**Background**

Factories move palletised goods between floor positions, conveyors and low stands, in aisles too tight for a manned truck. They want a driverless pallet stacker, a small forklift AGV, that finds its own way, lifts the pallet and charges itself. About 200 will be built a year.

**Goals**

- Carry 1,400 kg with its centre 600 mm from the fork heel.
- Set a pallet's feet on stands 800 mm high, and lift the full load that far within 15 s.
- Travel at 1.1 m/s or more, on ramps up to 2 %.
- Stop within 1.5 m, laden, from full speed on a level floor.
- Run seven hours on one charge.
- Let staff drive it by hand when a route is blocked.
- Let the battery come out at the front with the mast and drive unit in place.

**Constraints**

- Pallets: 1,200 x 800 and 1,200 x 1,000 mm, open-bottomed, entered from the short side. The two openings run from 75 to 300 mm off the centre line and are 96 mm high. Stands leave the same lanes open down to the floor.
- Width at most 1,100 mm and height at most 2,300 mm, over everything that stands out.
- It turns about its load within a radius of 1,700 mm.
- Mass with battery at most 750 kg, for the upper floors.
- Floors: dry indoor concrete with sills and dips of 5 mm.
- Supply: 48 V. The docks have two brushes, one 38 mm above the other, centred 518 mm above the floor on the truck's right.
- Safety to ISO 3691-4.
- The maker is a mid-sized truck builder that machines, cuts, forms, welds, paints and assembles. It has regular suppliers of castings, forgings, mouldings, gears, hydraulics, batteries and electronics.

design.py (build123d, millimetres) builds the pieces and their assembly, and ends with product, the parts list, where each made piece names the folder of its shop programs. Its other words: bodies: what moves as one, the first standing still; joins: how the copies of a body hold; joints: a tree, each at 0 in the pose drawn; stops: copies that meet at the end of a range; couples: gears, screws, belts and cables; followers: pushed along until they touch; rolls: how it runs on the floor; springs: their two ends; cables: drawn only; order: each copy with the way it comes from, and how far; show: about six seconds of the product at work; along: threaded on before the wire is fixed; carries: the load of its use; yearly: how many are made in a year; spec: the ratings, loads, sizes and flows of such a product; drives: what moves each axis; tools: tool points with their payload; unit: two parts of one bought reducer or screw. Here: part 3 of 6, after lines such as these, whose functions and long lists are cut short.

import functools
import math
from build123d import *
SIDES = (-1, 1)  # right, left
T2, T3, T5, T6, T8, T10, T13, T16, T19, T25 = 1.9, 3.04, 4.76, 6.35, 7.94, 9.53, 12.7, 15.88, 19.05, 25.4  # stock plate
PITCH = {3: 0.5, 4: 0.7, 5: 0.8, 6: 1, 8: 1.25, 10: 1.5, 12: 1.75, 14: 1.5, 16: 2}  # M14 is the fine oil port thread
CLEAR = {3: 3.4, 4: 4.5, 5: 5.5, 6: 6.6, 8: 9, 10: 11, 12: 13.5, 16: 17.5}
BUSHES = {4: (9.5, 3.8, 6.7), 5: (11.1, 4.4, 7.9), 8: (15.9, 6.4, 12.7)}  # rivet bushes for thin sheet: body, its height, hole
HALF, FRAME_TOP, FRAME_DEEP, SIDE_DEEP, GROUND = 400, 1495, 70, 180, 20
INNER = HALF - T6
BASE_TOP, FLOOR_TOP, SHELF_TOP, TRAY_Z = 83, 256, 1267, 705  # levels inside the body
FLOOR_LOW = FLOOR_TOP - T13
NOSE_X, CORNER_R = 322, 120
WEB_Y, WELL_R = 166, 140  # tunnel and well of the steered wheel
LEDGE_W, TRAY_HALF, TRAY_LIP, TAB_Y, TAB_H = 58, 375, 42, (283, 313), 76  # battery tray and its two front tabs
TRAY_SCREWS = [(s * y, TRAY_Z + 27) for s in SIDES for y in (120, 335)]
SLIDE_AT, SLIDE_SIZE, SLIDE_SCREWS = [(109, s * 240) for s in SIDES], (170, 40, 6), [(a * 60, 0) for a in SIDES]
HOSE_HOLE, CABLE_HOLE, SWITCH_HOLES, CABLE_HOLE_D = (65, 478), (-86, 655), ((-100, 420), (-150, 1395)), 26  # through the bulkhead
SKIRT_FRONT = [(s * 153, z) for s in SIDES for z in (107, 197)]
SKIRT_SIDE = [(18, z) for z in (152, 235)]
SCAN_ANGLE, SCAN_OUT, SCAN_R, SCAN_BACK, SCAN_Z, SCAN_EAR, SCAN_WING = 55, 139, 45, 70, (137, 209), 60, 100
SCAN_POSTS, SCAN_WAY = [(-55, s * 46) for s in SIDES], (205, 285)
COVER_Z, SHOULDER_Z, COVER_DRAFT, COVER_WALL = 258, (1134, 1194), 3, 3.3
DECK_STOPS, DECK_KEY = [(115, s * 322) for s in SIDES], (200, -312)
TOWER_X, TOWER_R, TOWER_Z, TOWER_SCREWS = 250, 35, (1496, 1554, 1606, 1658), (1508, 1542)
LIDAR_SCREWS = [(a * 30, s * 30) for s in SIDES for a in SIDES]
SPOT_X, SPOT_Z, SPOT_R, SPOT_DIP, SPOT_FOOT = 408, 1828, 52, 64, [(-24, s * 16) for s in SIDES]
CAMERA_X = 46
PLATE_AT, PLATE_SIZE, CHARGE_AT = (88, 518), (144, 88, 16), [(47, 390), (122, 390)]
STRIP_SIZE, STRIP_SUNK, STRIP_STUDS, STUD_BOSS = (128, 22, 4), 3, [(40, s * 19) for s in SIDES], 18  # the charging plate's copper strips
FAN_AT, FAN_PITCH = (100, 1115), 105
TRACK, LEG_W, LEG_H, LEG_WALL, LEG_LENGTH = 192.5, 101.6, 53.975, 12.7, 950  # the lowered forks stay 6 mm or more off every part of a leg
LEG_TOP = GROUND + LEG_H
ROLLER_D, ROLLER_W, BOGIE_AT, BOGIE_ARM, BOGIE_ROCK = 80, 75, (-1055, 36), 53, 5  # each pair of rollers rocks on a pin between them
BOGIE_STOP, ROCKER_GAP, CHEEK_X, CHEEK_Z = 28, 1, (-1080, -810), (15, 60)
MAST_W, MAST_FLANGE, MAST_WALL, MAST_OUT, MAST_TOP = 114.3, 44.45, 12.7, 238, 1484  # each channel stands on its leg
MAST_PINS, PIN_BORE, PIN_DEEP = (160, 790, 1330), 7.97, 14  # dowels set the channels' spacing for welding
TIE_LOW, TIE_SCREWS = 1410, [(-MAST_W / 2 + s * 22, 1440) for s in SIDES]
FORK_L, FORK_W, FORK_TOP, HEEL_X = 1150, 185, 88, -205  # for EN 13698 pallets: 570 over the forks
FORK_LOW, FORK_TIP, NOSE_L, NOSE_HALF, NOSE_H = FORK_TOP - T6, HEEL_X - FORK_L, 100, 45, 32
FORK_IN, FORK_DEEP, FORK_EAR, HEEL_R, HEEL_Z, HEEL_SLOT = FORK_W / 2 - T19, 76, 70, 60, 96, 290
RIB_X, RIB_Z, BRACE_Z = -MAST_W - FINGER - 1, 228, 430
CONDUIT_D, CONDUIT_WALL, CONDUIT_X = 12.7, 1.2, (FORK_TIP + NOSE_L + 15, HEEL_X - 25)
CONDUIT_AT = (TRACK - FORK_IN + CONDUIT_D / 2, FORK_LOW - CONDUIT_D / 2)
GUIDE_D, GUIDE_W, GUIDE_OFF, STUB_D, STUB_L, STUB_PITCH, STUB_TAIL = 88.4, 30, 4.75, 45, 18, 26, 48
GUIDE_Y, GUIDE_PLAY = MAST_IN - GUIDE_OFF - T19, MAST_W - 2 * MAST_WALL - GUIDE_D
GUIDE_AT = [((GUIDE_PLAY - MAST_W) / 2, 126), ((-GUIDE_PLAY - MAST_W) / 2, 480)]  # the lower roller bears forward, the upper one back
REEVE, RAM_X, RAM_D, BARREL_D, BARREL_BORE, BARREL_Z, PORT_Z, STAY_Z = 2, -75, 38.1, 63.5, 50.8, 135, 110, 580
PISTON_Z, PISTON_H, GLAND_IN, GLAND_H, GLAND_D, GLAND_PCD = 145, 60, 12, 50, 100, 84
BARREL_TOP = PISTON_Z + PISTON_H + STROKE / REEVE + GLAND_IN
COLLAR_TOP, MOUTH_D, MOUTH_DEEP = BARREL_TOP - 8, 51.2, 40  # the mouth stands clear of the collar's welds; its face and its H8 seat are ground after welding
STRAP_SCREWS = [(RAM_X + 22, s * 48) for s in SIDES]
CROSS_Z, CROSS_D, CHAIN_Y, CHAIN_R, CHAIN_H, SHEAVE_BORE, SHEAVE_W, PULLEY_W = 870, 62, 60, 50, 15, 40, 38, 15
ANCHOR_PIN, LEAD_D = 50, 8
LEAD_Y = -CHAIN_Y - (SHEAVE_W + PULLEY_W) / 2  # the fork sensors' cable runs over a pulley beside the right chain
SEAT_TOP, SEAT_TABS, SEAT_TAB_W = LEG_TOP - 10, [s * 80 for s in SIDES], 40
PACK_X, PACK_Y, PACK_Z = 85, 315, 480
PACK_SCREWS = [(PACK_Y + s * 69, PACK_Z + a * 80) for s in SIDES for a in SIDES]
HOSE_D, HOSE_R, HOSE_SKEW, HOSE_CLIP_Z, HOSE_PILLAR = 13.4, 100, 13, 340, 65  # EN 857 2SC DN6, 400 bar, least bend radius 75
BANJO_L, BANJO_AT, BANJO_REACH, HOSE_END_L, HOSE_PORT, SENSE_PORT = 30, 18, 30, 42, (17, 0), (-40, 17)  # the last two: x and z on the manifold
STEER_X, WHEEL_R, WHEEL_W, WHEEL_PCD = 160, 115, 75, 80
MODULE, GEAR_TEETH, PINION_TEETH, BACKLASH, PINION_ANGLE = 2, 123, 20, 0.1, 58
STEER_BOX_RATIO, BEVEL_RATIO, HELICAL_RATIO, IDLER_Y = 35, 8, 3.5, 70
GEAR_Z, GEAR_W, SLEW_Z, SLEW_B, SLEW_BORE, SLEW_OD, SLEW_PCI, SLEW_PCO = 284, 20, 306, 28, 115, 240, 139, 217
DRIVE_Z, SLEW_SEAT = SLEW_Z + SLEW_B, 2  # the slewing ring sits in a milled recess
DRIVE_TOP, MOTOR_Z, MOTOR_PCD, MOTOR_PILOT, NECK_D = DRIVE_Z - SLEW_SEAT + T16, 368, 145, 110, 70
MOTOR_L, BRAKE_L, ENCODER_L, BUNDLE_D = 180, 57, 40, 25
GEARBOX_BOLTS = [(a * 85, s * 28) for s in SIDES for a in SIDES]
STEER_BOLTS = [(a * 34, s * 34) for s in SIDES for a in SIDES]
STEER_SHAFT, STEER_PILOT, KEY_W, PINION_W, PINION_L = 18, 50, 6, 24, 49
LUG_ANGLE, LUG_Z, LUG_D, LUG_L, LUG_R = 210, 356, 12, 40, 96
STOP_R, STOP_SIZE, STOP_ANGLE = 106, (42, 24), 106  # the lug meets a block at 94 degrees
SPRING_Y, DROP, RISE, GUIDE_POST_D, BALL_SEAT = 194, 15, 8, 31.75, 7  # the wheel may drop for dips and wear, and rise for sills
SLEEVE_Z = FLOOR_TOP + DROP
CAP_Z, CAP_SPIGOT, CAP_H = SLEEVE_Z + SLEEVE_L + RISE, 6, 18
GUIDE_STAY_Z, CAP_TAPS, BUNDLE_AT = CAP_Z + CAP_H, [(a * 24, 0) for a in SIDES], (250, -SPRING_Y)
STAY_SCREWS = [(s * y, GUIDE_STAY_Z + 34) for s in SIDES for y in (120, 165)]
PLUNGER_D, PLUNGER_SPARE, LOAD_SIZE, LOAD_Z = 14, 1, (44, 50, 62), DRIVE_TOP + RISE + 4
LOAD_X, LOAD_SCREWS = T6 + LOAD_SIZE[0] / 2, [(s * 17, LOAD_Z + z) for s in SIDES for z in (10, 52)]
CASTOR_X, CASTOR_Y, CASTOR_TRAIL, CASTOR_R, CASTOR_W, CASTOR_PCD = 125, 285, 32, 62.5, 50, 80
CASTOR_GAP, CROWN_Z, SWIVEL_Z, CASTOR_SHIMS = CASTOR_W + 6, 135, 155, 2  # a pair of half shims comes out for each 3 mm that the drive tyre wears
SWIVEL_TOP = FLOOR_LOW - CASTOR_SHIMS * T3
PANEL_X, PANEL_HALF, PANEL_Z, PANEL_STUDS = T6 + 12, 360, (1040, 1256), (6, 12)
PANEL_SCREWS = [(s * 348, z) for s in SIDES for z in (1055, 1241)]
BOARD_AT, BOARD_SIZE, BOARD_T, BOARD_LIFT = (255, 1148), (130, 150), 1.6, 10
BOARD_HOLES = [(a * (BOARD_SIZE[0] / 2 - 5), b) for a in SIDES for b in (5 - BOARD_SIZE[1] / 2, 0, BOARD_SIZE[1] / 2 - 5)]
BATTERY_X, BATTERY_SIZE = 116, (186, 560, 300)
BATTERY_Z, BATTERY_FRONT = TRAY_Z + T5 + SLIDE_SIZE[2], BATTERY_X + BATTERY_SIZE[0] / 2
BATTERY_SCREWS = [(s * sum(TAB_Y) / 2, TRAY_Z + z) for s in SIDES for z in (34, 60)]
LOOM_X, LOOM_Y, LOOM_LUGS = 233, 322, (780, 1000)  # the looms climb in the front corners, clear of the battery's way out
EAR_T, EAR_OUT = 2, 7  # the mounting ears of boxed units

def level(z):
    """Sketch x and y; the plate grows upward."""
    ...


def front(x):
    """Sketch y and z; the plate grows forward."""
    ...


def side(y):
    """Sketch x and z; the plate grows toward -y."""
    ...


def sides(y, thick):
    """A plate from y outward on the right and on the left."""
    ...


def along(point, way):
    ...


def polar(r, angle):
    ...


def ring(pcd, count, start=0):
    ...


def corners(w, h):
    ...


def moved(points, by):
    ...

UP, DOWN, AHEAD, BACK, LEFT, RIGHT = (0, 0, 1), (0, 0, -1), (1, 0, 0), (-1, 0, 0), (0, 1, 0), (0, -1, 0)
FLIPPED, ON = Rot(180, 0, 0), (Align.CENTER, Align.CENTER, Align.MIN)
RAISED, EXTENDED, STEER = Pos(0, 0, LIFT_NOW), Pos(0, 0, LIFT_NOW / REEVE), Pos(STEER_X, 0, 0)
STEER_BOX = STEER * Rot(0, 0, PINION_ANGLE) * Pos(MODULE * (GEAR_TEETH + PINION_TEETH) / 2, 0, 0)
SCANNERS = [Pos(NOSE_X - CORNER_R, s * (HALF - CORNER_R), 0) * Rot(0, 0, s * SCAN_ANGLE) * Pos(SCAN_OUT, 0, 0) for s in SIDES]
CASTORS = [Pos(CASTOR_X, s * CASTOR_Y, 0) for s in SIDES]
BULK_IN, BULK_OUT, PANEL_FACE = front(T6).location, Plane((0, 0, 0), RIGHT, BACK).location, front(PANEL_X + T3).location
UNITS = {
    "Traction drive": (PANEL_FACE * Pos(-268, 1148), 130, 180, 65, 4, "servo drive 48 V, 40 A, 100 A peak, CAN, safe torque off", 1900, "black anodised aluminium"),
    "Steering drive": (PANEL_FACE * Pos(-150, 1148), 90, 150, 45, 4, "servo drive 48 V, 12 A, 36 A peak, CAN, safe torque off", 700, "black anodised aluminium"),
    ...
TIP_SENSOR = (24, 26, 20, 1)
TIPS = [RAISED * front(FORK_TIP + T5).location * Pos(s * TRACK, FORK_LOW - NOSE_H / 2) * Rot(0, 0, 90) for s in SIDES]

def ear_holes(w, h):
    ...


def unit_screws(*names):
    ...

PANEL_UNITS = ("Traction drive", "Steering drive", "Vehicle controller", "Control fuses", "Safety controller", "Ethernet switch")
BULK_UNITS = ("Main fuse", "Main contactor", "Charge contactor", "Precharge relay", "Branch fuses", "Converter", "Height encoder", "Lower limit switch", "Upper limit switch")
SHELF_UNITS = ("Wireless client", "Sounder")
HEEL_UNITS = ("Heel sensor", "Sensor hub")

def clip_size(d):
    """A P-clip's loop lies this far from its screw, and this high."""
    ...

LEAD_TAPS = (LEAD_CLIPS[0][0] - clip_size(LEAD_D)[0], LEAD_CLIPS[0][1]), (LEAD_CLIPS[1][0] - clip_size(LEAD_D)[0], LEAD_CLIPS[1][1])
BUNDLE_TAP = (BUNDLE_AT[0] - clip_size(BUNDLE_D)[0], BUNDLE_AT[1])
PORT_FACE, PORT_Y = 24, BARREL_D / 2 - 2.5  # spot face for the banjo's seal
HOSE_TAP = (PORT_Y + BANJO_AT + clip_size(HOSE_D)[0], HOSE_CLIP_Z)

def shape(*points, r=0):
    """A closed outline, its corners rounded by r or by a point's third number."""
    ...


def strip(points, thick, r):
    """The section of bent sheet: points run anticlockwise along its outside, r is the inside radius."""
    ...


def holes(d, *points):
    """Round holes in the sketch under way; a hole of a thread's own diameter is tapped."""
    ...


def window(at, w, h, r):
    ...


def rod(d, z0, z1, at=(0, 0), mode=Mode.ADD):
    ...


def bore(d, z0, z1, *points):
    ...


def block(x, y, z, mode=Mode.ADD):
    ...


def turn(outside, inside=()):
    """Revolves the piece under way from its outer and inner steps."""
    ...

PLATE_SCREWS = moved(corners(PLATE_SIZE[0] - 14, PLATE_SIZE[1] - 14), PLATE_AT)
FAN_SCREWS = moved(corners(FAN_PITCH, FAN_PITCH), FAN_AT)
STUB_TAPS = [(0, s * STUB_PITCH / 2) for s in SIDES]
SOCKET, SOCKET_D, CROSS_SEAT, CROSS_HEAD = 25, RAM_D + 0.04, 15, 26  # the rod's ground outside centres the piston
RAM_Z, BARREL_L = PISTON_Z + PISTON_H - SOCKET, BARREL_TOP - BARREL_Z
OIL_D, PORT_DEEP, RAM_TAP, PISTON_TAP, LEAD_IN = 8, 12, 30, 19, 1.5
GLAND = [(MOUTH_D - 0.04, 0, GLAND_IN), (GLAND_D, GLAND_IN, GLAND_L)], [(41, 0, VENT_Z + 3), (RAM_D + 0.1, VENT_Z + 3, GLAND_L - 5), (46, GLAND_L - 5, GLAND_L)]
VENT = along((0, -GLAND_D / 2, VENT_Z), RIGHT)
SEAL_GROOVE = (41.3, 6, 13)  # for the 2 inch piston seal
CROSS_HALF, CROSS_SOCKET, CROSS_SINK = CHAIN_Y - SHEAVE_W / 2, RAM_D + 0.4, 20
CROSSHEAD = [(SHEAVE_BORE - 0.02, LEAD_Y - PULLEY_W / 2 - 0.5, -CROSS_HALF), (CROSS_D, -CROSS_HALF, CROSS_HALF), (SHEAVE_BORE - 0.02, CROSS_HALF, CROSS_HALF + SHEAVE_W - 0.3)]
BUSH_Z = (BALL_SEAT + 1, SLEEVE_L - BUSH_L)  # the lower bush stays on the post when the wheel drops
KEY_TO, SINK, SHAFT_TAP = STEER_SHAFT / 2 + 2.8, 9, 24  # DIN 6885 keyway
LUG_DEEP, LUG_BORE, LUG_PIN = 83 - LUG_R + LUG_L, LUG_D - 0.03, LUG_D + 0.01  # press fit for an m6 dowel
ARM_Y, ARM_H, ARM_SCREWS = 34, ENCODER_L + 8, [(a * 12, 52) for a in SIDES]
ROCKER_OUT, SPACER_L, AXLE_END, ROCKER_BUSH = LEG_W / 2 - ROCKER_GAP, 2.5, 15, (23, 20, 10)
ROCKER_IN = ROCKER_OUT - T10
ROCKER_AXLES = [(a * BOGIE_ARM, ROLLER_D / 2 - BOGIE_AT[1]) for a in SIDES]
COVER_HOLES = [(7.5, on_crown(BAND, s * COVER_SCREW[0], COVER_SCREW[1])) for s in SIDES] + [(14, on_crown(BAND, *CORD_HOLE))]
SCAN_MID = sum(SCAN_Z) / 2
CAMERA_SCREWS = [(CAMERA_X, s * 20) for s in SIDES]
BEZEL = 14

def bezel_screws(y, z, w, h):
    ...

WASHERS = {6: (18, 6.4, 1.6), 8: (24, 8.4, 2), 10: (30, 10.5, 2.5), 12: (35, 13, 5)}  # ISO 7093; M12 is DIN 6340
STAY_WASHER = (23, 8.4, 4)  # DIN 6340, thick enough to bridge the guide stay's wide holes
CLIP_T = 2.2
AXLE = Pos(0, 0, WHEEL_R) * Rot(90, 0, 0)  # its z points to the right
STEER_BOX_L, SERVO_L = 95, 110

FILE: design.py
def make_steering_rotor():
    with BuildPart() as rotor:
        rod(14, 52 - STEER_BOX_L, SERVO_L + 8)
        rod(33, 12.1, SERVO_L - 12.1)
    return rotor.part


# ---------------------------------------------------------------- bought: hydraulics and electrics
PACK_BOLTS, PORT_OUT = corners(96, 96), 20


def make_pack_manifold():
    with BuildPart() as manifold:
        block((T6 - PACK_X, 60), (-60, 60), (-30, 30))
        block((T6 - PACK_X, T6 + 6 - PACK_X), (-76, 76), (-95, 95))  # mounting bracket
        with Locations(*[along((T6 + 6 - PACK_X, y - PACK_Y, z - PACK_Z), AHEAD) for y, z in PACK_SCREWS]):
            Hole(CLEAR[6] / 2, 8)
        with Locations(along((HOSE_PORT[0], -60, HOSE_PORT[1]), RIGHT)):  # pressure port, with its ISO 8434-1 8L adapter
            Cylinder(9.5, 8, align=ON)
            Cylinder(7, PORT_OUT, align=ON)
        with Locations(along((SENSE_PORT[0], -60, SENSE_PORT[1]), RIGHT)):  # gauge port, on the cylinder's side of the check valve
            Cylinder(7, PORT_OUT, align=ON)
        with Locations(along((60, -25, 0), AHEAD)):
            Cylinder(19, 55, align=ON)  # lowering valve and its coil
        with Locations(along((60, 8, 0), AHEAD)):
            Cylinder(11, 30, align=ON)  # relief valve
        bore(CLEAR[8], -30, 30, *PACK_BOLTS)
    return manifold.part


LOAD_GUIDE, LOAD_COLLAR, LOAD_PORT, SWITCH_L = 20, 5, 35, 48
LOAD_ROOM = LOAD_GUIDE + DROP + RISE + 2 * PLUNGER_SPARE + LOAD_COLLAR


def make_load_cylinder():
    deep, wide, high = LOAD_SIZE
    with BuildPart() as cylinder:
        Box(deep, wide, high, align=ON)
        chamfer(cylinder.edges().filter_by(Axis.Z), 2)
        rod(14, high, high + PORT_OUT)  # hose coupling
        bore(PLUNGER_D + 0.06, 0, LOAD_GUIDE)
        bore(PLUNGER_D + 4, LOAD_GUIDE, LOAD_ROOM)
        bore(2, LOAD_ROOM, high + PORT_OUT)
        with Locations(along((0, wide / 2, LOAD_PORT), LEFT)):  # the pressure switch's port
            Hole(7, 11)
            Hole(2, wide / 2)
        with Locations(*[along((-deep / 2, y, z - LOAD_Z), BACK) for y, z in LOAD_SCREWS]):
            Hole(3, 13)
    return cylinder.part


def make_load_plunger():
    """Its end only bears on the drive plate, so the posts alone guide the wheel."""
    collar = LOAD_Z - DRIVE_TOP + LOAD_GUIDE + DROP + PLUNGER_SPARE
    with BuildPart() as plunger:
        turn([(PLUNGER_D, 0, collar), (PLUNGER_D + 3, collar, collar + LOAD_COLLAR)])
    return plunger.part


def make_pressure_switch():
    """The origin is on the port's face."""
    with BuildPart() as switch:
        with BuildSketch():
            RegularPolygon(12, 6, major_radius=False)
        extrude(amount=20)
        rod(14, -10, 0)
        rod(22, 20, SWITCH_L)
    return switch.part


def make_pack_motor():
    with BuildPart() as motor:
        rod(114, 30, 168)
        fillet(motor.edges().sort_by(Axis.Z)[-1], 10)
        block((-58, 58), (-58, 58), (30, 38))
        bore(CLEAR[8], 30, 38, *PACK_BOLTS)
        block((50, 100), (-22, 22), (90, 150))  # starting relay
    return motor.part


def make_pack_tank():
    with BuildPart() as tank:
        block((-66, 110), (-62, 62), (-180, -30))
        fillet(tank.edges().filter_by(Axis.Z), 25)
        rod(30, -30, -21, (88, 38))  # filler cap
        bore(8, -46, -30, *PACK_BOLTS)
    return tank.part


def make_battery():
    deep, wide, high = BATTERY_SIZE
    with BuildPart() as battery:
        Box(deep, wide, high, align=ON)
        fillet(battery.edges().filter_by(Axis.Z), 8)
        for s in SIDES:
            block((deep / 2, deep / 2 + 4), (s * (wide / 2 - 40), s * (TAB_Y[1] - 2)), (0, TAB_H))  # ear
            extrude(level(high / 2) * Pos(deep / 2, s * 95) * strip([(0, -60), (42, -60), (42, 60), (0, 60)], 12, 6), 8, both=True)  # handle
        with Locations(*[along((deep / 2 + 4, y, z - BATTERY_Z), AHEAD) for y, z in BATTERY_SCREWS]):
            Hole(CLEAR[8] / 2, 4)
        block((deep / 2, deep / 2 + 16), (-250, -170), (high - 75, high - 35))  # disconnecting plug
    return battery.part


def socket_at(h, sockets, k):
    return (k - (sockets - 1) / 2) * h / (sockets + 0.4)


def make_unit(w, h, deep, sockets):
    with BuildPart() as unit:
        Box(w, h, deep, align=ON)
        fillet(unit.edges().filter_by(Axis.Z), 2)
        Box(w - 4, h + 2 * EAR_OUT + 10, EAR_T, align=ON)
        bore(CLEAR[4], 0, EAR_T, *ear_holes(w, h))
        if h > 100 and w > 60:
            with Locations((0, 0, deep)), Locations(*[(s * u, 0) for s in SIDES for u in range(24, w // 2 - 4, 9)]):
                Box(5, h, 16, mode=Mode.SUBTRACT)  # cooling fins
        for k in range(sockets):
            with Locations((0, socket_at(h, sockets, k), deep)):
                Box(min(w - 10, 28), 14, 8, align=ON)
    return unit.part


def make_fan():
    with BuildPart() as fan:
        with BuildSketch():
            RectangleRounded(120, 120, 6)
            holes(116, (0, 0))
            holes(CLEAR[4], *corners(FAN_PITCH, FAN_PITCH))
            Circle(22)
            with PolarLocations(40, 7):
                Rectangle(42, 9, rotation=20)
        extrude(amount=25)
    return fan.part


def make_fan_guard():
    with BuildPart() as guard:
        with BuildSketch():
            RectangleRounded(120, 120, 6)
            holes(CLEAR[4], *corners(FAN_PITCH, FAN_PITCH))
            for k in range(-6, 7):
                window((0, 8 * k), 2 * math.sqrt(58**2 - (8 * k) ** 2) - 6, 6, 2)
        extrude(amount=3)
    return guard.part


def make_scanner_housing():
    low, top = SCAN_Z[0] + 2 * T3 + 0.5, SCAN_Z[1] - 2 * T3 - 0.5
    with BuildPart() as housing:
        rod(2 * SCAN_R, low, top)
        block((-SCAN_BACK, 0), (-SCAN_R, SCAN_R), (low, top))
        block((-SCAN_BACK, 4 - SCAN_BACK), (-SCAN_EAR - 10, SCAN_EAR + 10), (SCAN_MID - 14, SCAN_MID + 14))
        with Locations(*[along((4 - SCAN_BACK, s * SCAN_EAR, SCAN_MID), AHEAD) for s in SIDES]):
            Hole(CLEAR[5] / 2, 5)
        block((SCAN_R - 3, SCAN_R), (-17, 17), (low + 8, low + 22), Mode.SUBTRACT)  # status window
    return housing.part


def make_scanner_optic():
    with BuildPart() as optic:
        Cone(32, 39, 40, align=(Align.CENTER, Align.CENTER, Align.MAX))
        fillet(optic.edges().sort_by(Axis.Z)[0], 4)
    return optic.part


def make_lidar_body():
    with BuildPart() as body:
        with BuildSketch():
            RectangleRounded(120, 115, 36)
        extrude(amount=98)
        bore(6, 0, 12, *LIDAR_SCREWS)
        block((57, 60), (-18, 18), (62, 90), Mode.SUBTRACT)  # display
        block((58, 60), (-18, 18), (18, 52), Mode.SUBTRACT)  # service cover
    return body.part


def make_lidar_head():
    with BuildPart() as head:
        revolve(Plane.XZ * shape((0, 0), (56, 0), (56, 30, 5), (30, 42), (24, 56), (22, 98, 6), (0, 98)), Axis.Z)
    return head.part


def make_spot_body():
    """It shines along z and tilts about y."""
    with BuildPart() as body:
        revolve(Plane.XZ * shape((0, -42), (34, -42, 6), (SPOT_R - 2, -14), (SPOT_R - 2, 30, 2), (43, 30), (43, 24), (0, 24)), Axis.Z)
        Cylinder(11, 2 * SPOT_R, rotation=(90, 0, 0))
        with Locations(*[along((0, s * SPOT_R, 0), (0, s, 0)) for s in SIDES]):
            Hole(4, 14)
        with Locations((0, 0, -42)), GridLocations(11, 0, 6, 1):
            Box(4, 2 * SPOT_R, 30, mode=Mode.SUBTRACT)  # cooling fins
    return body.part


def make_spot_lens():
    with BuildPart() as lens:
        revolve(Plane.XZ * shape((0, 24), (43, 24), (43, 28), (20, 36, 40), (0, 36)), Axis.Z)
    return lens.part


def make_camera():
    with BuildPart() as camera:
        block((-38, 38), (-32, 32), (-92, 0))
        fillet(camera.edges().filter_by(Axis.Y), 6)
        for s in SIDES:
            block((-29, 29), (s * 30, s * 32), (-62, -24), Mode.SUBTRACT)
        bore(5, -10, 0, *moved(CAMERA_SCREWS, (-CAMERA_X, 0)))
    return camera.part


def make_pane(w, h, thick):
    with BuildPart() as pane:
        Box(w, h, thick, align=ON)
    return pane.part


def make_tower_base():
    """The lamp's axis is z; its foot lies against the console at -y."""
    with BuildPart() as base:
        rod(2 * TOWER_R, *TOWER_Z[:2])
        block((-16, 16), (-TOWER_R - 2, 0), TOWER_Z[:2])
        with Locations(*[along((0, -TOWER_R - 2, z), RIGHT) for z in TOWER_SCREWS]):
            Hole(2, 10)
    return base.part


def make_tower_tier(high):
    with BuildPart() as tier:
        turn([(2 * TOWER_R, 0, high)])
    return tier.part


def make_display(w, h):
    with BuildPart() as display:
        with BuildSketch():
            RectangleRounded(w, h, 5)
        extrude(amount=9)
        Box(w - 2 * BEZEL, h - 2 * BEZEL, 36, align=(Align.CENTER, Align.CENTER, Align.MAX))
        fillet(display.edges().filter_by(Axis.Z).group_by(SortBy.LENGTH)[-1], 2)
        block((BEZEL - w / 2, w / 2 - BEZEL), (BEZEL - h / 2, h / 2 - BEZEL), (7, 9), Mode.SUBTRACT)
        bore(3, 0, 7, *bezel_screws(0, 0, w, h))
    return display.part


def make_button(high):
    with BuildPart() as button:
        revolve(Plane.XZ * shape((0, -42), (10, -42), (10, -16), (11, -16), (11, 0), (14.75, 0), (14.75, high - 3, 1), (11.5, high - 3), (11.5, high, 2), (0, high)), Axis.Z)
    return button.part


def make_socket(pole):
    """A charging socket: the two poles differ in bore. The pilot contacts lie in a short keyway, so they part before the pole does."""
    with BuildPart() as socket:
        add(make_button(6))
        bore(pole, -24, 6)
        block((0, 8.5), (-1.5, 1.5), (-8, 6), Mode.SUBTRACT)
    return socket.part


STUD_L, STUD_SLEEVE, PLATE_SINK = 28, T6 + 4, 5  # behind its nut each stud has room for a cable's lug


def make_charging_plate():
    """The insulating bed of the strips, which a dock's brushes press on; a boss sleeves each stud through the side plate."""
    length, width, thick = PLATE_SIZE
    bolts = moved(PLATE_SCREWS, [-v for v in PLATE_AT])
    with BuildPart() as plate:
        with BuildSketch():
            RectangleRounded(length, width, 4)
        extrude(amount=thick)
        chamfer(plate.faces().sort_by(Axis.Z)[-1].edges(), 1.5)
        for at in STRIP_STUDS:
            rod(STUD_BOSS, -STUD_SLEEVE, 0, at)
            block((-STRIP_SIZE[0] / 2, STRIP_SIZE[0] / 2), (at[1] - STRIP_SIZE[1] / 2, at[1] + STRIP_SIZE[1] / 2), (thick - STRIP_SUNK, thick), Mode.SUBTRACT)
        bore(8, -STUD_L, thick, *STRIP_STUDS)
        bore(CLEAR[4], 0, thick, *bolts)
        bore(8, thick - PLATE_SINK, thick, *bolts)
    return plate.part


def make_charging_strip():
    with BuildPart() as contact:
        Box(*STRIP_SIZE, align=ON)
        chamfer(contact.faces().sort_by(Axis.Z)[-1].edges(), 0.8)
        rod(8, STRIP_SUNK - PLATE_SIZE[2] - STUD_L, 0, (STRIP_STUDS[0][0], 0))
    return contact.part


def make_key_switch():
    with BuildPart() as switch:
        add(make_button(13))
        with BuildSketch(Plane.XZ):
            with Locations((0, 24)):
                RectangleRounded(22, 24, 6)
        extrude(amount=1.2, both=True)
    return switch.part


def make_panel_nut():
    with BuildPart() as nut:
        with BuildSketch():
            RegularPolygon(14.5, 8)
            holes(22, (0, 0))
        extrude(amount=-6)
    return nut.part


def make_stop_body():
    with BuildPart() as body:
        revolve(Plane.XZ * shape((0, -47), (10, -47), (10, -15), (11, -15), (11, 0), (14.75, 0), (14.75, 11, 1.2), (9.1, 11), (9.1, 0), (0, 0)), Axis.Z)
    return body.part


def make_stop_head():
    with BuildPart() as head:
        revolve(Plane.XZ * shape((0, 5), (9, 5), (9, 20), (20, 20, 1.5), (20, 39, 9.5), (0, 39)), Axis.Z)
    return head.part


PENDANT_FACE = Plane((0, -96, 42), AHEAD, (0, -0.98, -0.196)).location
PENDANT_KEYS = corners(42, 40)


def make_pendant():
    """The origin is on the side plate, level with the holder's shelf."""
    with BuildPart() as pendant:
        extrude(Plane.YZ * shape((-12, 0), (-87.6, 0), (-104.8, 86), (-30, 108), (-12, 92), r=5), 47, both=True)
        extrude(Plane.YZ * shape((-22, 1), (-70, 1), (-70, -110, 6), (-44, -110, 6), (-22, -42, 30)), 24, both=True)
        with Locations(*[PENDANT_FACE * Pos(*p) for p in PENDANT_KEYS]):
            Hole(12, 3)
    return pendant.part


PALLET_X, PALLET_SIZE, PALLET_FOOT = -815, (1200, 1000, 40), 96


def make_pallet():
    length, width, thick = PALLET_SIZE
    with BuildPart() as pallet:
        with BuildSketch():
            RectangleRounded(length, width, 30)
            with GridLocations(510, 420, 2, 2), GridLocations(112, 84, 3, 3):
                RectangleRounded(92, 64, 8, mode=Mode.SUBTRACT)
        extrude(amount=thick)
        with BuildSketch():
            with GridLocations(510, 420, 3, 3):
                RectangleRounded(160, 140, 30)
        extrude(amount=-PALLET_FOOT, taper=8)
        with BuildSketch(level(thick)):  # the feet are hollow
            with GridLocations(510, 420, 3, 3):
                RectangleRounded(120, 100, 16)
        extrude(amount=8 - thick - PALLET_FOOT, mode=Mode.SUBTRACT)
    return pallet.part


# ---------------------------------------------------------------- the pieces, and where their copies sit
AT, PIECES, SCREWS = {}, {}, {}
S235, S355, DC01, C45, TURNING = "mild steel S235", "structural steel S355", "steel DC01", "steel C45", "free-cutting steel 11SMnPb30"
BLACK, ZINC, HERE = "#1d2022 paint", "zinc steel", Location()


def made(name, material, finish, *places):
    AT[name], PIECES[name] = places, {"folder": name.lower().replace(" ", "_"), "material": material, "finish": finish}


def bought(name, what, material, finish, grams, *places, **more):
    AT[name], PIECES[name] = places, {"bought": what, "material": material, "finish": finish, "grams": grams, **more}

def standard(name, what, *places, **more):
    AT[name], PIECES[name] = places, {"bought": what, **more}


def screws(name, kind, d, length, *places, **more):
    SCREWS[name] = (kind, d, length)
    standard(name, f"{kind} M{d}x{length}", *places, **more)


def washers(name, d, *places):
    bought(name, f"large washer {WASHERS[d][1]} x {WASHERS[d][0]} x {WASHERS[d][2]}", "steel", ZINC, round(0.006 * WASHERS[d][0] ** 2 * WASHERS[d][2], 1), *places)


def bushes(name, d, sheet, *places):
    """Rivet bushes behind a sheet whose front is at each place."""
    bought(name, f"round rivet bush M{d} for {sheet} mm sheet", "steel", ZINC, round(0.005 * BUSHES[d][0] ** 2 * BUSHES[d][1] + 0.5, 1),
           *[at * FLIPPED for at in up(places, -sheet)], threads=taps(d, 0.2 - sheet, BUSHES[d][1]))


def thread(d, start, end, male=False, pitch=None):
    return {"male": male, "d": d, "pitch": pitch or PITCH[d], "from": list(start), "to": list(end)}


def taps(d, z0, z1, *points):
    return [thread(d, (*p, z0), (*p, z1)) for p in points or [(0, 0)]]


def on(place, points, z=0):
    return [place * Pos(*p, z) for p in points]


def under(place, points, z=0):
    return [at * FLIPPED for at in on(place, points, z)]


def up(places, z):
    return [at * Pos(0, 0, z) for at in places]


def copies(name, piece):
    return [place * piece for place in AT[name]]


CAP, DOME = "ISO4762", "ISO7380"


def on_side(s, points, y):
    return [along((x, s * y, z), (0, s, 0)) for x, z in points]


# Chassis
made("Bulkhead", S355, BLACK, front(0).location)
made("Right side", S235, BLACK, sides(INNER, T6)[0])
made("Left side", S235, BLACK, sides(INNER, T6)[1])
made("Base plate", S235, BLACK, Pos(0, 0, BASE_TOP - T10))
made("Floor plate", S355, BLACK, Pos(0, 0, FLOOR_LOW))
made("Web", S235, BLACK, *sides(WEB_Y, T8))
made("Front plate", S235, BLACK, front(NOSE_X - T6).location)
made("Tray ledge", S235, BLACK, Pos(0, 0, TRAY_Z) * FLIPPED, Pos(0, 0, TRAY_Z - T13))
made("Top shelf", S235, BLACK, Pos(0, 0, SHELF_TOP - T6))
made("Cover lug", S235, BLACK, *up([at for _, at in COVER_HOLES[:2]], -COVER_WALL - T6 - 0.15))
made("Deck lug", S235, BLACK, HERE)
made("Stop bracket", S235, BLACK, *on(HERE, DECK_STOPS, SHELF_TOP))
made("Loom lug", S235, BLACK, *[Pos(0, 0, z + T6) * FLIPPED for z in LOOM_LUGS], *[Pos(0, 0, z) for z in LOOM_LUGS])
made("Frame cap", DC01, BLACK, HERE)
made("Mast channel", S355, BLACK, *[Pos(-MAST_W / 2, s * MAST_OUT, LEG_TOP) * Rot(0, 0, 90 + 90 * s) for s in SIDES])
standard("Mast pin", "ISO2338 8x20", *[along((-PIN_DEEP, s * (MAST_OUT - MAST_WALL / 2), z), AHEAD) for s in SIDES for z in MAST_PINS])
made("Leg", S355, BLACK, *[Pos(0, s * TRACK, GROUND + LEG_H / 2) for s in SIDES])
made("Leg cheek", S355, BLACK, *[Pos(0, s * TRACK, 0) * at for s in SIDES for at in sides(LEG_W / 2, T10)])
made("Leg gusset", S355, BLACK, *[Pos(-MAST_W, 0, 0) * at for at in sides(MAST_OUT - MAST_WALL / 2 - T13, T13)])
made("Ram seat", S355, BLACK, Pos(0, 0, SEAT_TOP - T25))
made("Ram stay", S235, BLACK, Pos(0, 0, STAY_Z))
made("Mast tie", S235, BLACK, HERE)
screws("Tie screw", CAP, 10, 16, *[at for s in SIDES for at in on_side(s, TIE_SCREWS, MAST_OUT + T5)])

# Load rollers on their bogies: z of each place points outward
BOGIES = [Pos(BOGIE_AT[0], s * TRACK, BOGIE_AT[1]) for s in SIDES]
PIVOTS = [at * along((0, 0, 0), (0, s, 0)) for s, at in zip(SIDES, BOGIES)]
ROLLERS = [at * along((x, 0, z), (0, s, 0)) for s, at in zip(SIDES, BOGIES) for x, z in ROCKER_AXLES]
ROLLER_SEATS = [at * Pos(0, 0, z) for at in ROLLERS for z in (-ROLLER_W / 2, ROLLER_W / 2 - 14)]
LOAD_ROLLER = "polyurethane load roller 80 x 75 on a steel core for 6204 bearings, 500 kg"
bought("Roller core", LOAD_ROLLER, "steel", "steel", 810, *ROLLERS)
bought("Roller tyre", LOAD_ROLLER, "polyurethane", "#b8442a plastic", 190, *ROLLERS)
standard("Roller bearing inner", "BEARING 6204", *ROLLER_SEATS)
standard("Roller bearing outer", "BEARING 6204", *ROLLER_SEATS)
bought("Roller spacer", "spacer ring 20 x 28 x 2.5", "steel", "steel", 5.9, *[at * Pos(0, 0, z) for at in ROLLERS for z in (-ROLLER_W / 2 - SPACER_L, ROLLER_W / 2)])
made("Roller axle", "alloy steel 42CrMo4", "blackened steel", *ROLLERS)
made("Rocker", S355, ZINC, *[at * plate for at in BOGIES for plate in sides(ROCKER_IN, T10)])
bought("Rocker bush", "wrapped composite bush 20 x 23 x 10", "steel with PTFE lining", "bronze", 8, *up(AT["Rocker"], (T10 - ROCKER_BUSH[2]) / 2))
made("Bogie pin", "alloy steel 42CrMo4", "blackened steel", *up(PIVOTS, -LEG_W / 2 - T10))
washers("Axle washer", 8, *up(PIVOTS, LEG_W / 2 + T10))
screws("Axle screw", DOME, 8, 16, *up(AT["Axle washer"], WASHERS[8][2]))
screws("Bogie stop", DOME, 8, 16, *[at * along((BOGIE_STOP, a * (LEG_W / 2 + T10), 0), (0, a, 0)) for at in BOGIES for a in SIDES])

# Castors
CASTOR_HUBS = [at * along((-CASTOR_TRAIL, 0, CASTOR_R), RIGHT) for at in CASTORS]
SWIVEL_SEATS = [at * Pos(0, 0, z) for at in CASTORS for z in (SWIVEL_Z, SWIVEL_TOP - 17)]
CASTOR_WHEEL = "castor wheel 125 x 50 with polyurethane tread on iron, sealed bearings for a 20 mm axle, 500 kg"
made("Castor housing", S355, "blackened steel", *up(CASTORS, SWIVEL_Z))
standard("Swivel bearing inner", "BEARING 6205", *SWIVEL_SEATS)
standard("Swivel bearing outer", "BEARING 6205", *SWIVEL_SEATS)
made("Kingpin", "alloy steel 42CrMo4", "blackened steel", *up(CASTORS, CROWN_Z + T10))
washers("Kingpin washer", 10, *up(CASTORS, SWIVEL_TOP - 2))
screws("Kingpin screw", CAP, 10, 20, *up(AT["Kingpin washer"], WASHERS[10][2]))
made("Castor crown", S355, BLACK, *up(CASTORS, CROWN_Z))
made("Castor cheek", S355, BLACK, *[at * cheek for at in CASTORS for cheek in sides(CASTOR_GAP / 2, T6)])
screws("Crown screw", CAP, 12, 30, *[at * FLIPPED for at in AT["Castor crown"]])
bought("Castor centre", CASTOR_WHEEL, "cast iron", "grey paint", 1300, *CASTOR_HUBS)
bought("Castor tyre", CASTOR_WHEEL, "polyurethane", "#26282a plastic", 210, *CASTOR_HUBS)
bought("Castor bearings", CASTOR_WHEEL, "bearing steel", "steel", 260, *CASTOR_HUBS)
made("Castor axle", "alloy steel 42CrMo4", "blackened steel", *up(CASTOR_HUBS, -CASTOR_GAP / 2 - T6))
washers("Castor washer", 8, *up(CASTOR_HUBS, CASTOR_GAP / 2 + T6))
screws("Castor axle screw", DOME, 8, 16, *up(AT["Castor washer"], WASHERS[8][2]))
made("Castor shim", "galvanised steel DX51D", ZINC, *[at * Pos(0, 0, SWIVEL_TOP + k * T3) * Rot(0, 0, 90 - 90 * s) for at in CASTORS for k in range(CASTOR_SHIMS) for s in SIDES])
standard("Castor screw", "ISO4017 M8x30", *[p for at in CASTORS for p in on(at, ring(CASTOR_PCD, 4, 45), FLOOR_TOP)])  # a spanner reaches them under the oil tank

# Suspension
GUIDES = [STEER * Pos(0, s * SPRING_Y, 0) for s in SIDES]
BALL_WASHER = "spherical washer and conical seat DIN 6319 C and D for M12"
bought("Guide seat", BALL_WASHER, "case-hardened steel", "blackened steel", 18, *up(GUIDES, FLOOR_TOP))
made("Guide post", "hardened shaft steel", "chrome", *up(GUIDES, FLOOR_TOP + BALL_SEAT))
bought("Guide washer", BALL_WASHER, "case-hardened steel", "blackened steel", 18, *[at * FLIPPED for at in up(GUIDES, FLOOR_LOW)])
screws("Guide screw", CAP, 12, 50, *up(AT["Guide washer"], BALL_SEAT))
made("Drive plate", S355, ZINC, STEER * Pos(0, 0, DRIVE_Z - SLEW_SEAT))
made("Guide sleeve", S355, ZINC, *up(GUIDES, SLEEVE_Z))
bought("Guide bush", "wrapped composite bush 1 1/4 x 1 13/32 x 3/4 inch", "steel with PTFE lining", "bronze", 30, *[at * Pos(0, 0, SLEEVE_Z + z) for at in GUIDES for z in BUSH_Z])
made("Drive spring", "spring steel", "#2a5db0 paint", *up(GUIDES, DRIVE_TOP))
made("Spring cap", TURNING, ZINC, *up(GUIDES, CAP_Z))
standard("Cap screw", "ISO4017 M12x80", *up(GUIDES, GUIDE_STAY_Z))  # threaded to its head, to draw the spring down
made("Guide stay", S235, BLACK, Pos(0, 0, GUIDE_STAY_Z))
bought("Stay washer", "hardened clamping washer DIN 6340 for M8, 8.4 x 23 x 4", "hardened steel", "blackened steel", 11, *on(BULK_IN, STAY_SCREWS, T6), *[p for at in GUIDES for p in on(at, CAP_TAPS, GUIDE_STAY_Z + T6)])
screws("Stay screw", CAP, 8, 20, *up(AT["Stay washer"], STAY_WASHER[2]))

# Steering
SLEW = "bolted crossed roller bearing 115 x 240 x 28, static 135 kN"
SERVO = "servo motor 48 V 400 W, 1.27 N m, 3000 rpm, with two-channel absolute safety encoder and planetary gearbox 35:1"
TOOTH_OFF = round(PINION_ANGLE * GEAR_TEETH / 360) * 360 / GEAR_TEETH - PINION_ANGLE
PINION_AT = STEER_BOX * Rot(0, 0, 180 + 180 / PINION_TEETH - TOOTH_OFF * GEAR_TEETH / PINION_TEETH)
bought("Slew outer ring", SLEW, "bearing steel", "ground steel", 3971, STEER * Pos(0, 0, SLEW_Z))
bought("Slew inner ring", SLEW, "bearing steel", "ground steel", 2829, STEER * Pos(0, 0, SLEW_Z), threads=taps(8, SLEW_B, 0, *ring(SLEW_PCI, 12)))
screws("Slew screw", CAP, 8, 30, *under(STEER, ring(SLEW_PCO, 12), SLEW_Z + 8.6))
made("Ring gear", "alloy steel 42CrMo4", "steel", STEER * Pos(0, 0, GEAR_Z))
screws("Gear screw", CAP, 8, 25, *under(STEER, ring(SLEW_PCI, 6, 30), GEAR_Z + SINK))
bought("Steering case", SERVO, "steel", "aluminium", 2600, STEER_BOX * Pos(0, 0, DRIVE_TOP))
bought("Steering output", SERVO, "steel", "steel", 900, PINION_AT * Pos(0, 0, DRIVE_TOP), threads=taps(6, GEAR_Z - 0.5 - DRIVE_TOP, GEAR_Z + 15 - DRIVE_TOP))
bought("Steering stator", SERVO, "aluminium", "black paint", 1100, STEER_BOX * Pos(0, 0, DRIVE_TOP + STEER_BOX_L))
bought("Steering rotor", SERVO, "steel", "steel", 400, *AT["Steering stator"])
bought("Steering encoder", SERVO, "plastic", "red plastic", 120, *up(AT["Steering stator"], SERVO_L))
screws("Steering screw", CAP, 6, 20, *on(STEER_BOX, STEER_BOLTS, DRIVE_TOP + 10))
made("Pinion", "alloy steel 42CrMo4", "steel", PINION_AT * Pos(0, 0, GEAR_Z - 1))
bought("Pinion key", "parallel key DIN 6885 A 6 x 6 x 36", "steel", "steel", 10, PINION_AT * Pos(KEY_TO - KEY_W - 0.3, 0, GEAR_Z - 1 + PINION_L - 21))
bought("Pinion washer", "shaft end washer 6.4 x 24 x 2", "steel", ZINC, 6.5, AT["Pinion"][0] * FLIPPED)
screws("Pinion screw", CAP, 6, 16, *up(AT["Pinion washer"], 2))
bought("Steering lug", "hardened dowel pin ISO 8734 12 x 40", "bearing steel", "ground steel", 35, STEER * along((*polar(83 - LUG_DEEP, LUG_ANGLE), LUG_Z), (*polar(1, LUG_ANGLE), 0)))
made("Steering stop", S355, ZINC, *[STEER * Rot(0, 0, LUG_ANGLE + s * STOP_ANGLE) * Pos(STOP_R, 0, DRIVE_TOP) for s in SIDES])

# Traction
GEARBOX = "helical and spiral bevel wheel gearbox 28:1 in an oil bath, 1120 kg wheel load"
MOTOR = "servo motor 48 V 1.57 kW, 5 N m, 3000 rpm, with spring-applied brake 9 N m 24 V with varistor, and two-channel safety encoder"
WHEEL = "antistatic polyurethane drive wheel 230 x 75, five holes, 1120 kg"
bought("Gearbox case", GEARBOX, "ductile iron", "#5b6670 paint", 15500, STEER)
bought("Gearbox input", GEARBOX, "steel", "steel", 500, STEER)
bought("Gearbox idler", GEARBOX, "steel", "steel", 1700, STEER * Pos(0, IDLER_Y, 0))
bought("Gearbox output", GEARBOX, "steel", "steel", 3700, STEER * AXLE, threads=taps(12, 4, -11.9, *ring(WHEEL_PCD, 5)))
screws("Gearbox screw", CAP, 10, 30, *under(STEER, GEARBOX_BOLTS, GEAR_Z - 12))
bought("Wheel rim", WHEEL, "cast iron", "grey paint", 4600, STEER * AXLE)
bought("Drive tyre", WHEEL, "polyurethane", "#d9a520 plastic", 1200, STEER * AXLE)
screws("Wheel screw", CAP, 12, 25, *on(STEER * AXLE, ring(WHEEL_PCD, 5), 16))
made("Motor adapter", "aluminium 6061-T6", "aluminium", STEER * Pos(0, 0, DRIVE_Z))
screws("Adapter screw", CAP, 8, 35, *on(STEER, ring(SLEW_PCI, 6), MOTOR_Z - 12))
bought("Traction stator", MOTOR, "aluminium", "black paint", 7500, STEER * Pos(0, 0, MOTOR_Z))
bought("Traction rotor", MOTOR, "steel", "steel", 3800, *AT["Traction stator"])
bought("Brake body", MOTOR, "steel", ZINC, 3200, *up(AT["Traction stator"], MOTOR_L), threads=taps(5, BRAKE_L, BRAKE_L - 10, *ARM_SCREWS))
bought("Brake disc", MOTOR, "aluminium", "black", 255, *up(AT["Brake body"], 9.1))
bought("Traction encoder", MOTOR, "aluminium", "red plastic", 200, *up(AT["Brake body"], BRAKE_L))
screws("Motor screw", CAP, 8, 30, *on(STEER, ring(MOTOR_PCD, 4, 45), MOTOR_Z + 12))
made("Cable arm", DC01, BLACK, *AT["Traction encoder"])
screws("Cable arm screw", CAP, 5, 10, *on(AT["Cable arm"][0], ARM_SCREWS, T3))
bought("Bundle clip", "rubber-lined P-clip 25 mm for M6", "steel", ZINC, 16, AT["Cable arm"][0] * Pos(0, clip_size(BUNDLE_D)[0], ARM_H) * Rot(0, 0, 90), Pos(*BUNDLE_TAP, GUIDE_STAY_Z + T6) * Rot(0, 0, 180))

# Lift ram and power pack
RAM = Pos(RAM_X, 0, 0)
PACK = "hydraulic power unit 48 V 2 kW, 5 l/min, 3 l tank, with starting relay, 190 bar relief, check, flow control and 24 V lowering valves"
made("Ram base", S355, BLACK, RAM * Pos(0, 0, SEAT_TOP))
made("Barrel", S355, BLACK, RAM * Pos(0, 0, BARREL_Z))
made("Ram collar", S355, BLACK, RAM * Pos(0, 0, COLLAR_TOP - T25))
made("Gland", "cast iron", "steel", RAM * Pos(0, 0, BARREL_TOP - GLAND_IN))
bought("Breather", "sintered breather M5", "bronze", "bronze", 3, AT["Gland"][0] * VENT, threads=[thread(5, (0, 0, 0), (0, 0, -6), True)])
bought("Wiper", "rod wiper 38.1 x 46 x 6", "rubber NBR", "black rubber", 4, *up(AT["Gland"], GLAND[1][2][1]))
screws("Gland screw", CAP, 8, 80, *on(RAM, ring(GLAND_PCD, 4, 45), BARREL_TOP + GLAND_H))
made("Ram", "hardened shaft steel", "chrome", EXTENDED * RAM * Pos(0, 0, RAM_Z))
made("Piston", "cast iron", "steel", EXTENDED * RAM * Pos(0, 0, PISTON_Z))
bought("Piston seal", "hydraulic piston seal 2 x 1 5/8 x 1/4 inch, polyurethane u-cup, 400 bar", "polyurethane rubber", "blue rubber", 4, *up(AT["Piston"], SEAL_GROOVE[1] + 0.3))
standard("Piston stud", "ROD M16x45", *up(AT["Ram"], RAM_TAP - 2))
screws("Base screw", CAP, 12, 40, AT["Ram seat"][0] * RAM * FLIPPED)
made("Ram strap", S235, ZINC, Pos(0, 0, STAY_Z - T10))
screws("Strap screw", CAP, 8, 20, *under(HERE, STRAP_SCREWS, STAY_Z - T10))
BANJO, PORT = "banjo coupling M14 x 1.5 for an ISO 9974 port, with captive seals and a burst valve in its screw, 315 bar", Plane((RAM_X, PORT_Y, PORT_Z), UP, LEFT).location
bought("Port banjo", BANJO, "steel", ZINC, 75, PORT, threads=[thread(14, (BANJO_REACH, 0, BANJO_AT), (BANJO_REACH - 14, 0, BANJO_AT), True)])
bought("Port fitting", BANJO, "steel", ZINC, 55, PORT, threads=[thread(14, (0, 0, 0), (0, 0, -10), True)])
bought("Pack manifold", PACK, "aluminium", "aluminium", 4500, Pos(PACK_X, PACK_Y, PACK_Z), threads=[thread(14, (HOSE_PORT[0], -60 - PORT_OUT, HOSE_PORT[1]), (HOSE_PORT[0], -68, HOSE_PORT[1]), True)])
bought("Hose end", "crimped hose end DN6, ISO 8434-1 8L, with swivel nut M14 x 1.5", "steel", ZINC, 70,
       PORT * along((BANJO_REACH, 0, BANJO_AT), AHEAD), AT["Pack manifold"][0] * along((HOSE_PORT[0], -60 - PORT_OUT, HOSE_PORT[1]), RIGHT), threads=taps(14, -10, 0))
bought("Hose grommet", "grommet for a 30 mm hole, 22 mm bore", "rubber NBR", "black rubber", 5, BULK_IN * Pos(*HOSE_HOLE))
bought("Lead grommet", "grommet for a 26 mm hole, 20 mm bore", "rubber NBR", "black rubber", 4, BULK_IN * Pos(*CABLE_HOLE))
bought("Hose pillar", "hexagon standoff M6 x 65, male and female", "steel", ZINC, 42, BULK_OUT * Pos(-HOSE_TAP[0], HOSE_TAP[1]), threads=[*taps(6, HOSE_PILLAR, HOSE_PILLAR - 15), thread(6, (0, 0, 0), (0, 0, -6), True)])
bought("Hose clip", "rubber-lined P-clip 13 mm for M6", "steel", ZINC, 10, AT["Hose pillar"][0] * Pos(0, 0, HOSE_PILLAR) * Rot(0, 0, 180))
LOAD_CYLINDER = "single-acting hydraulic block cylinder, 14 mm plunger, 25 mm stroke, 250 bar, with a second port M14 x 1.5 in its side"
bought("Load cylinder", LOAD_CYLINDER, "steel", "blackened steel", 980, Pos(LOAD_X, 0, LOAD_Z), threads=[thread(14, (0, LOAD_SIZE[1] / 2, LOAD_PORT), (0, LOAD_SIZE[1] / 2 - 11, LOAD_PORT)), *[thread(6, (T6 - LOAD_X, y, z - LOAD_Z), (T6 - LOAD_X + 13, y, z - LOAD_Z)) for y, z in LOAD_SCREWS]])
bought("Load plunger", LOAD_CYLINDER, "hardened steel", "chrome", 65, Pos(LOAD_X, 0, DRIVE_TOP))
screws("Load screw", CAP, 6, 16, *on(BULK_OUT, LOAD_SCREWS))
bought("Pressure switch", "adjustable pressure switch 50 to 200 bar, M14 x 1.5, changeover contact 24 V", "steel", ZINC, 90, along((LOAD_X, LOAD_SIZE[1] / 2, LOAD_Z + LOAD_PORT), LEFT), threads=[thread(14, (0, 0, 0), (0, 0, -10), True)])
bought("Pack motor", PACK, "steel", "black paint", 9000, *AT["Pack manifold"])
bought("Pack tank", PACK, "HDPE", "white plastic", 4500, *AT["Pack manifold"], threads=taps(8, -30, -46, *PACK_BOLTS))
screws("Pack bolt", CAP, 8, 80, *on(AT["Pack manifold"][0], PACK_BOLTS, 38))
screws("Pack screw", CAP, 6, 12, *on(BULK_IN, PACK_SCREWS, 6))

# Sheaves and chain anchors: z of the crosshead points to the left
CROSS = EXTENDED * Plane((RAM_X, 0, CROSS_Z), AHEAD, LEFT).location
SHEAVE = "leaf chain sheave 85 x 38 for BL534, with sealed bearing, 40 mm bore, 35 kN"
ANCHORS = [*[RAM * Pos(CHAIN_R, s * CHAIN_Y, COLLAR_TOP) for s in SIDES], *[RAISED * RAM * Pos(-CHAIN_R, s * CHAIN_Y, RIB_Z + T25) for s in SIDES]]
made("Crosshead", C45, "blackened steel", CROSS)
screws("Ram screw", CAP, 12, 65, EXTENDED * RAM * Pos(0, 0, CROSS_Z + CROSS_HEAD))
bought("Sheave race", SHEAVE, "bearing steel", "steel", 340, *[CROSS * Pos(0, 0, s * CHAIN_Y - SHEAVE_W / 2) for s in SIDES])
bought("Sheave", SHEAVE, "bearing steel", "steel", 1030, *AT["Sheave race"])
bought("Cable pulley", "cable pulley 108 x 15 for an 8 mm cable, 40 mm plain bore", "PA6", "white plastic", 115, CROSS * Pos(0, 0, LEAD_Y - PULLEY_W / 2))
bought("Sheave washer", "shaft end washer 10.5 x 50 x 4", "steel", ZINC, 59, CROSS * Pos(0, 0, CROSSHEAD[0][1]) * FLIPPED, CROSS * Pos(0, 0, CROSS_HALF + SHEAVE_W))
screws("Sheave screw", DOME, 10, 20, *up(AT["Sheave washer"], 4))
bought("Chain anchor", "leaf chain anchor bolt M16 for BL534, with pin and split pins", "steel", ZINC, 230, *ANCHORS, threads=[thread(16, (0, 0, ANCHOR_PIN - 20), (0, 0, -T25 - 30), True)])
standard("Anchor lock nut", "ISO4035 M16", *ANCHORS)
standard("Anchor nut", "ISO4032 M16", *[at * FLIPPED for at in up(ANCHORS, -T25)])

# Carriage
STUBS = [RAISED * Plane((x, s * (GUIDE_Y + T19), z), AHEAD, (0, s, 0)).location for s in SIDES for x, z in GUIDE_AT]
COMBINED = "combined mast bearing 88.4 x 30 with a 45 mm stub and adjustable side roller, 68 kN, 15 kN on a steel channel"  # usually welded in; here its stub is screwed
made("Heel plate", S355, BLACK, RAISED * front(HEEL_X).location)
made("Fork side", "structural steel S690QL", BLACK, *[RAISED * Pos(0, s * TRACK, 0) * at for s in SIDES for at in sides(FORK_IN, T19)])
made("Fork top", S355, BLACK, *[RAISED * Pos(HEEL_X, s * TRACK, FORK_LOW) for s in SIDES])
made("Fork nose", S235, BLACK, *[RAISED * Pos(FORK_TIP, s * TRACK, FORK_LOW - NOSE_H) for s in SIDES])
made("Conduit", S235, BLACK, *[RAISED * along((CONDUIT_X[0], s * CONDUIT_AT[0], CONDUIT_AT[1]), AHEAD) for s in SIDES])
made("Roller plate", S355, BLACK, *[RAISED * at for at in sides(GUIDE_Y, T19)])
made("Carriage brace", S355, BLACK, RAISED * Pos(0, 0, BRACE_Z))
made("Carriage rib", S355, BLACK, *[RAISED * Pos(0, s * TRACK, RIB_Z) for s in SIDES])
made("Chain lug", S355, BLACK, RAISED * Pos(0, 0, RIB_Z + T25) * FLIPPED, RAISED * Pos(0, 0, RIB_Z))
bought("Mast roller stub", COMBINED, "bearing steel", "steel", 660, *STUBS, threads=taps(8, -STUB_L, 0, *STUB_TAPS))
bought("Mast roller ring", COMBINED, "bearing steel", "ground steel", 990, *STUBS)  # each side roller is set to 0.2 from its channel, through the stub plate
made("Stub plate", S235, ZINC, *up(STUBS, -T19 - T6))
screws("Stub screw", CAP, 8, 20, *[p for at in AT["Stub plate"] for p in under(at, [*STUB_TAPS, (-STUB_TAIL, 0)])])
bought("Lead clip", "rubber-lined P-clip 8 mm for M6", "steel", ZINC, 7, RAISED * Plane((LEAD_TAPS[0][0], FORK_W / 2 - TRACK, LEAD_TAPS[0][1]), BACK, LEFT).location, BULK_OUT * Pos(-LEAD_TAPS[1][0], LEAD_TAPS[1][1]))
screws("Clip screw", DOME, 6, 8, *up([*AT["Bundle clip"], *AT["Lead clip"], *AT["Hose clip"]], CLIP_T))
bought("Tip sensor", "photoelectric sensor 24 V, fork tip", "plastic", "blue plastic", 35, *TIPS)
screws("Tip screw", CAP, 4, 6, *[p for at in TIPS for p in on(at, ear_holes(*TIP_SENSOR[:2]), EAR_T)])

# Electrics
for name, (place, *_, what, grams, finish) in UNITS.items():
    bought(name, what, "plastic" if "plastic" in finish else "aluminium", finish, grams, place)
screws("Unit screw", CAP, 4, 8, *unit_screws(*BULK_UNITS, *SHELF_UNITS))
screws("Drive screw", CAP, 4, 10, *unit_screws(*PANEL_UNITS))
bushes("Panel bush", 4, T3, *up(AT["Drive screw"], -EAR_T))
screws("Zero screw", CAP, 4, 10, *unit_screws("Zero switch"))
screws("Heel screw", CAP, 4, 10, *unit_screws(*HEEL_UNITS))
screws("Docking screw", DOME, 4, 8, *unit_screws("Docking sensor"))
bushes("Skirt bush", 4, T3, *up(AT["Docking screw"], -EAR_T))
made("Electrical plate", "galvanised steel DX51D", ZINC, front(PANEL_X).location)
bought("Panel pillar", "hexagon standoff M6 x 12, male at both ends", "steel", ZINC, 12, *on(BULK_IN, PANEL_SCREWS),
       threads=[thread(6, (0, 0, 0), (0, 0, -PANEL_STUDS[0]), True), thread(6, (0, 0, PANEL_X - T6), (0, 0, PANEL_X - T6 + PANEL_STUDS[1]), True)])
standard("Panel nut", "ISO4032 M6", *on(PANEL_FACE, PANEL_SCREWS))
bought("Board pillar", "hexagon standoff M3 x 10, male and female", "brass", "brass", 2, *on(PANEL_FACE * Pos(*BOARD_AT), BOARD_HOLES), threads=[*taps(3, BOARD_LIFT, 2.5), thread(3, (0, 0, 0), (0, 0, -6), True)])
made("IO board", "FR4", "green", PANEL_FACE * Pos(*BOARD_AT, BOARD_LIFT))
screws("Board screw", CAP, 3, 6, *up(AT["Board pillar"], BOARD_LIFT + BOARD_T))
FAN = side(INNER).location
bought("Fan", "axial fan 120 x 120 x 25, 24 V 4 W, 135 m3/h", "plastic", "black plastic", 150, FAN * Pos(*FAN_AT))
bought("Fan guard", "finger guard for a 120 mm fan", "plastic", "black plastic", 18, FAN * Pos(*FAN_AT, 25))
bought("Fan washer", "washer ISO 7089 M4", "steel", ZINC, 0.3, *on(FAN, FAN_SCREWS, 28))
screws("Fan screw", CAP, 4, 35, *up(AT["Fan washer"], 0.8))
made("Battery tray", S235, BLACK, Pos(0, 0, TRAY_Z))
screws("Tray screw", DOME, 8, 12, *on(BULK_IN, TRAY_SCREWS, T5))
made("Slide strip", "acetal (POM)", "white plastic", *on(HERE, SLIDE_AT, TRAY_Z + T5))
standard("Slide screw", "ISO10642 M5x10", *[p for at in AT["Slide strip"] for p in on(at, SLIDE_SCREWS, SLIDE_SIZE[2] - 0.5)])
bought("Battery", "lithium iron phosphate battery 48 V 100 Ah in a steel case with two handles, with protection circuit, thermistors and CAN", "steel", "#35608f paint", 55000, Pos(BATTERY_X, 0, BATTERY_Z))
screws("Battery screw", CAP, 8, 16, *on(front(BATTERY_FRONT + 4).location, BATTERY_SCREWS))
bushes("Tray bush", 8, T5, *up(AT["Battery screw"], -4))
BARREL_22, NUT_22 = [thread(22, (0, 0, 0), (0, 0, -15), True, 1.5)], [thread(22, (0, 0, 0), (0, 0, -6), False, 1.5)]
bought("Charging socket", "keyed plus charging socket 22 mm, 160 A, 8 mm pin, with pilot contacts that break first, touch-proof", "plastic", "dark grey plastic", 60, *on_side(-1, CHARGE_AT[:1], HALF), threads=BARREL_22)
bought("Return socket", "keyed minus charging socket 22 mm, 160 A, 10 mm pin, with pilot contacts that break first, touch-proof", "plastic", "dark grey plastic", 60, *on_side(-1, CHARGE_AT[1:], HALF), threads=BARREL_22)
bought("Socket nut", "panel nut M22 x 1.5", "PA6", "grey plastic", 4, *on_side(-1, CHARGE_AT, INNER), threads=NUT_22)

# Skirt, scanners and bumper
SCANNER = "safety laser scanner 24 V 4 W, 275 degrees, PL d"
made("Scanner bracket", DC01, "#3a3e42 paint", *SCANNERS)
made("Scanner spacer", TURNING, "blackened steel", *[p for at in SCANNERS for p in on(at, SCAN_POSTS, SCAN_Z[1])])
screws("Spacer screw", DOME, 5, 10, *[at * FLIPPED for at in up(AT["Scanner spacer"], -T3)])
screws("Bracket screw", CAP, 5, 20, *up(AT["Scanner spacer"], FLOOR_TOP - SCAN_Z[1]))
made("Skirt", S235, BLACK, HERE)
screws("Skirt screw", DOME, 6, 10, *on(front(NOSE_X + T3).location, SKIRT_FRONT), *[at for s in SIDES for at in on_side(s, SKIRT_SIDE, HALF + T3)], finish=ZINC)
bought("Scanner housing", SCANNER, "aluminium", "#2c2e28 paint", 700, *SCANNERS)
bought("Scanner optic", SCANNER, "PC", "black plastic", 100, *up(SCANNERS, SCAN_Z[0] + 2 * T3 + 0.5))
bought("Scanner cap", SCANNER, "aluminium", "aluminium", 15, *up(SCANNERS, SCAN_Z[1] - 2 * T3 - 0.5))
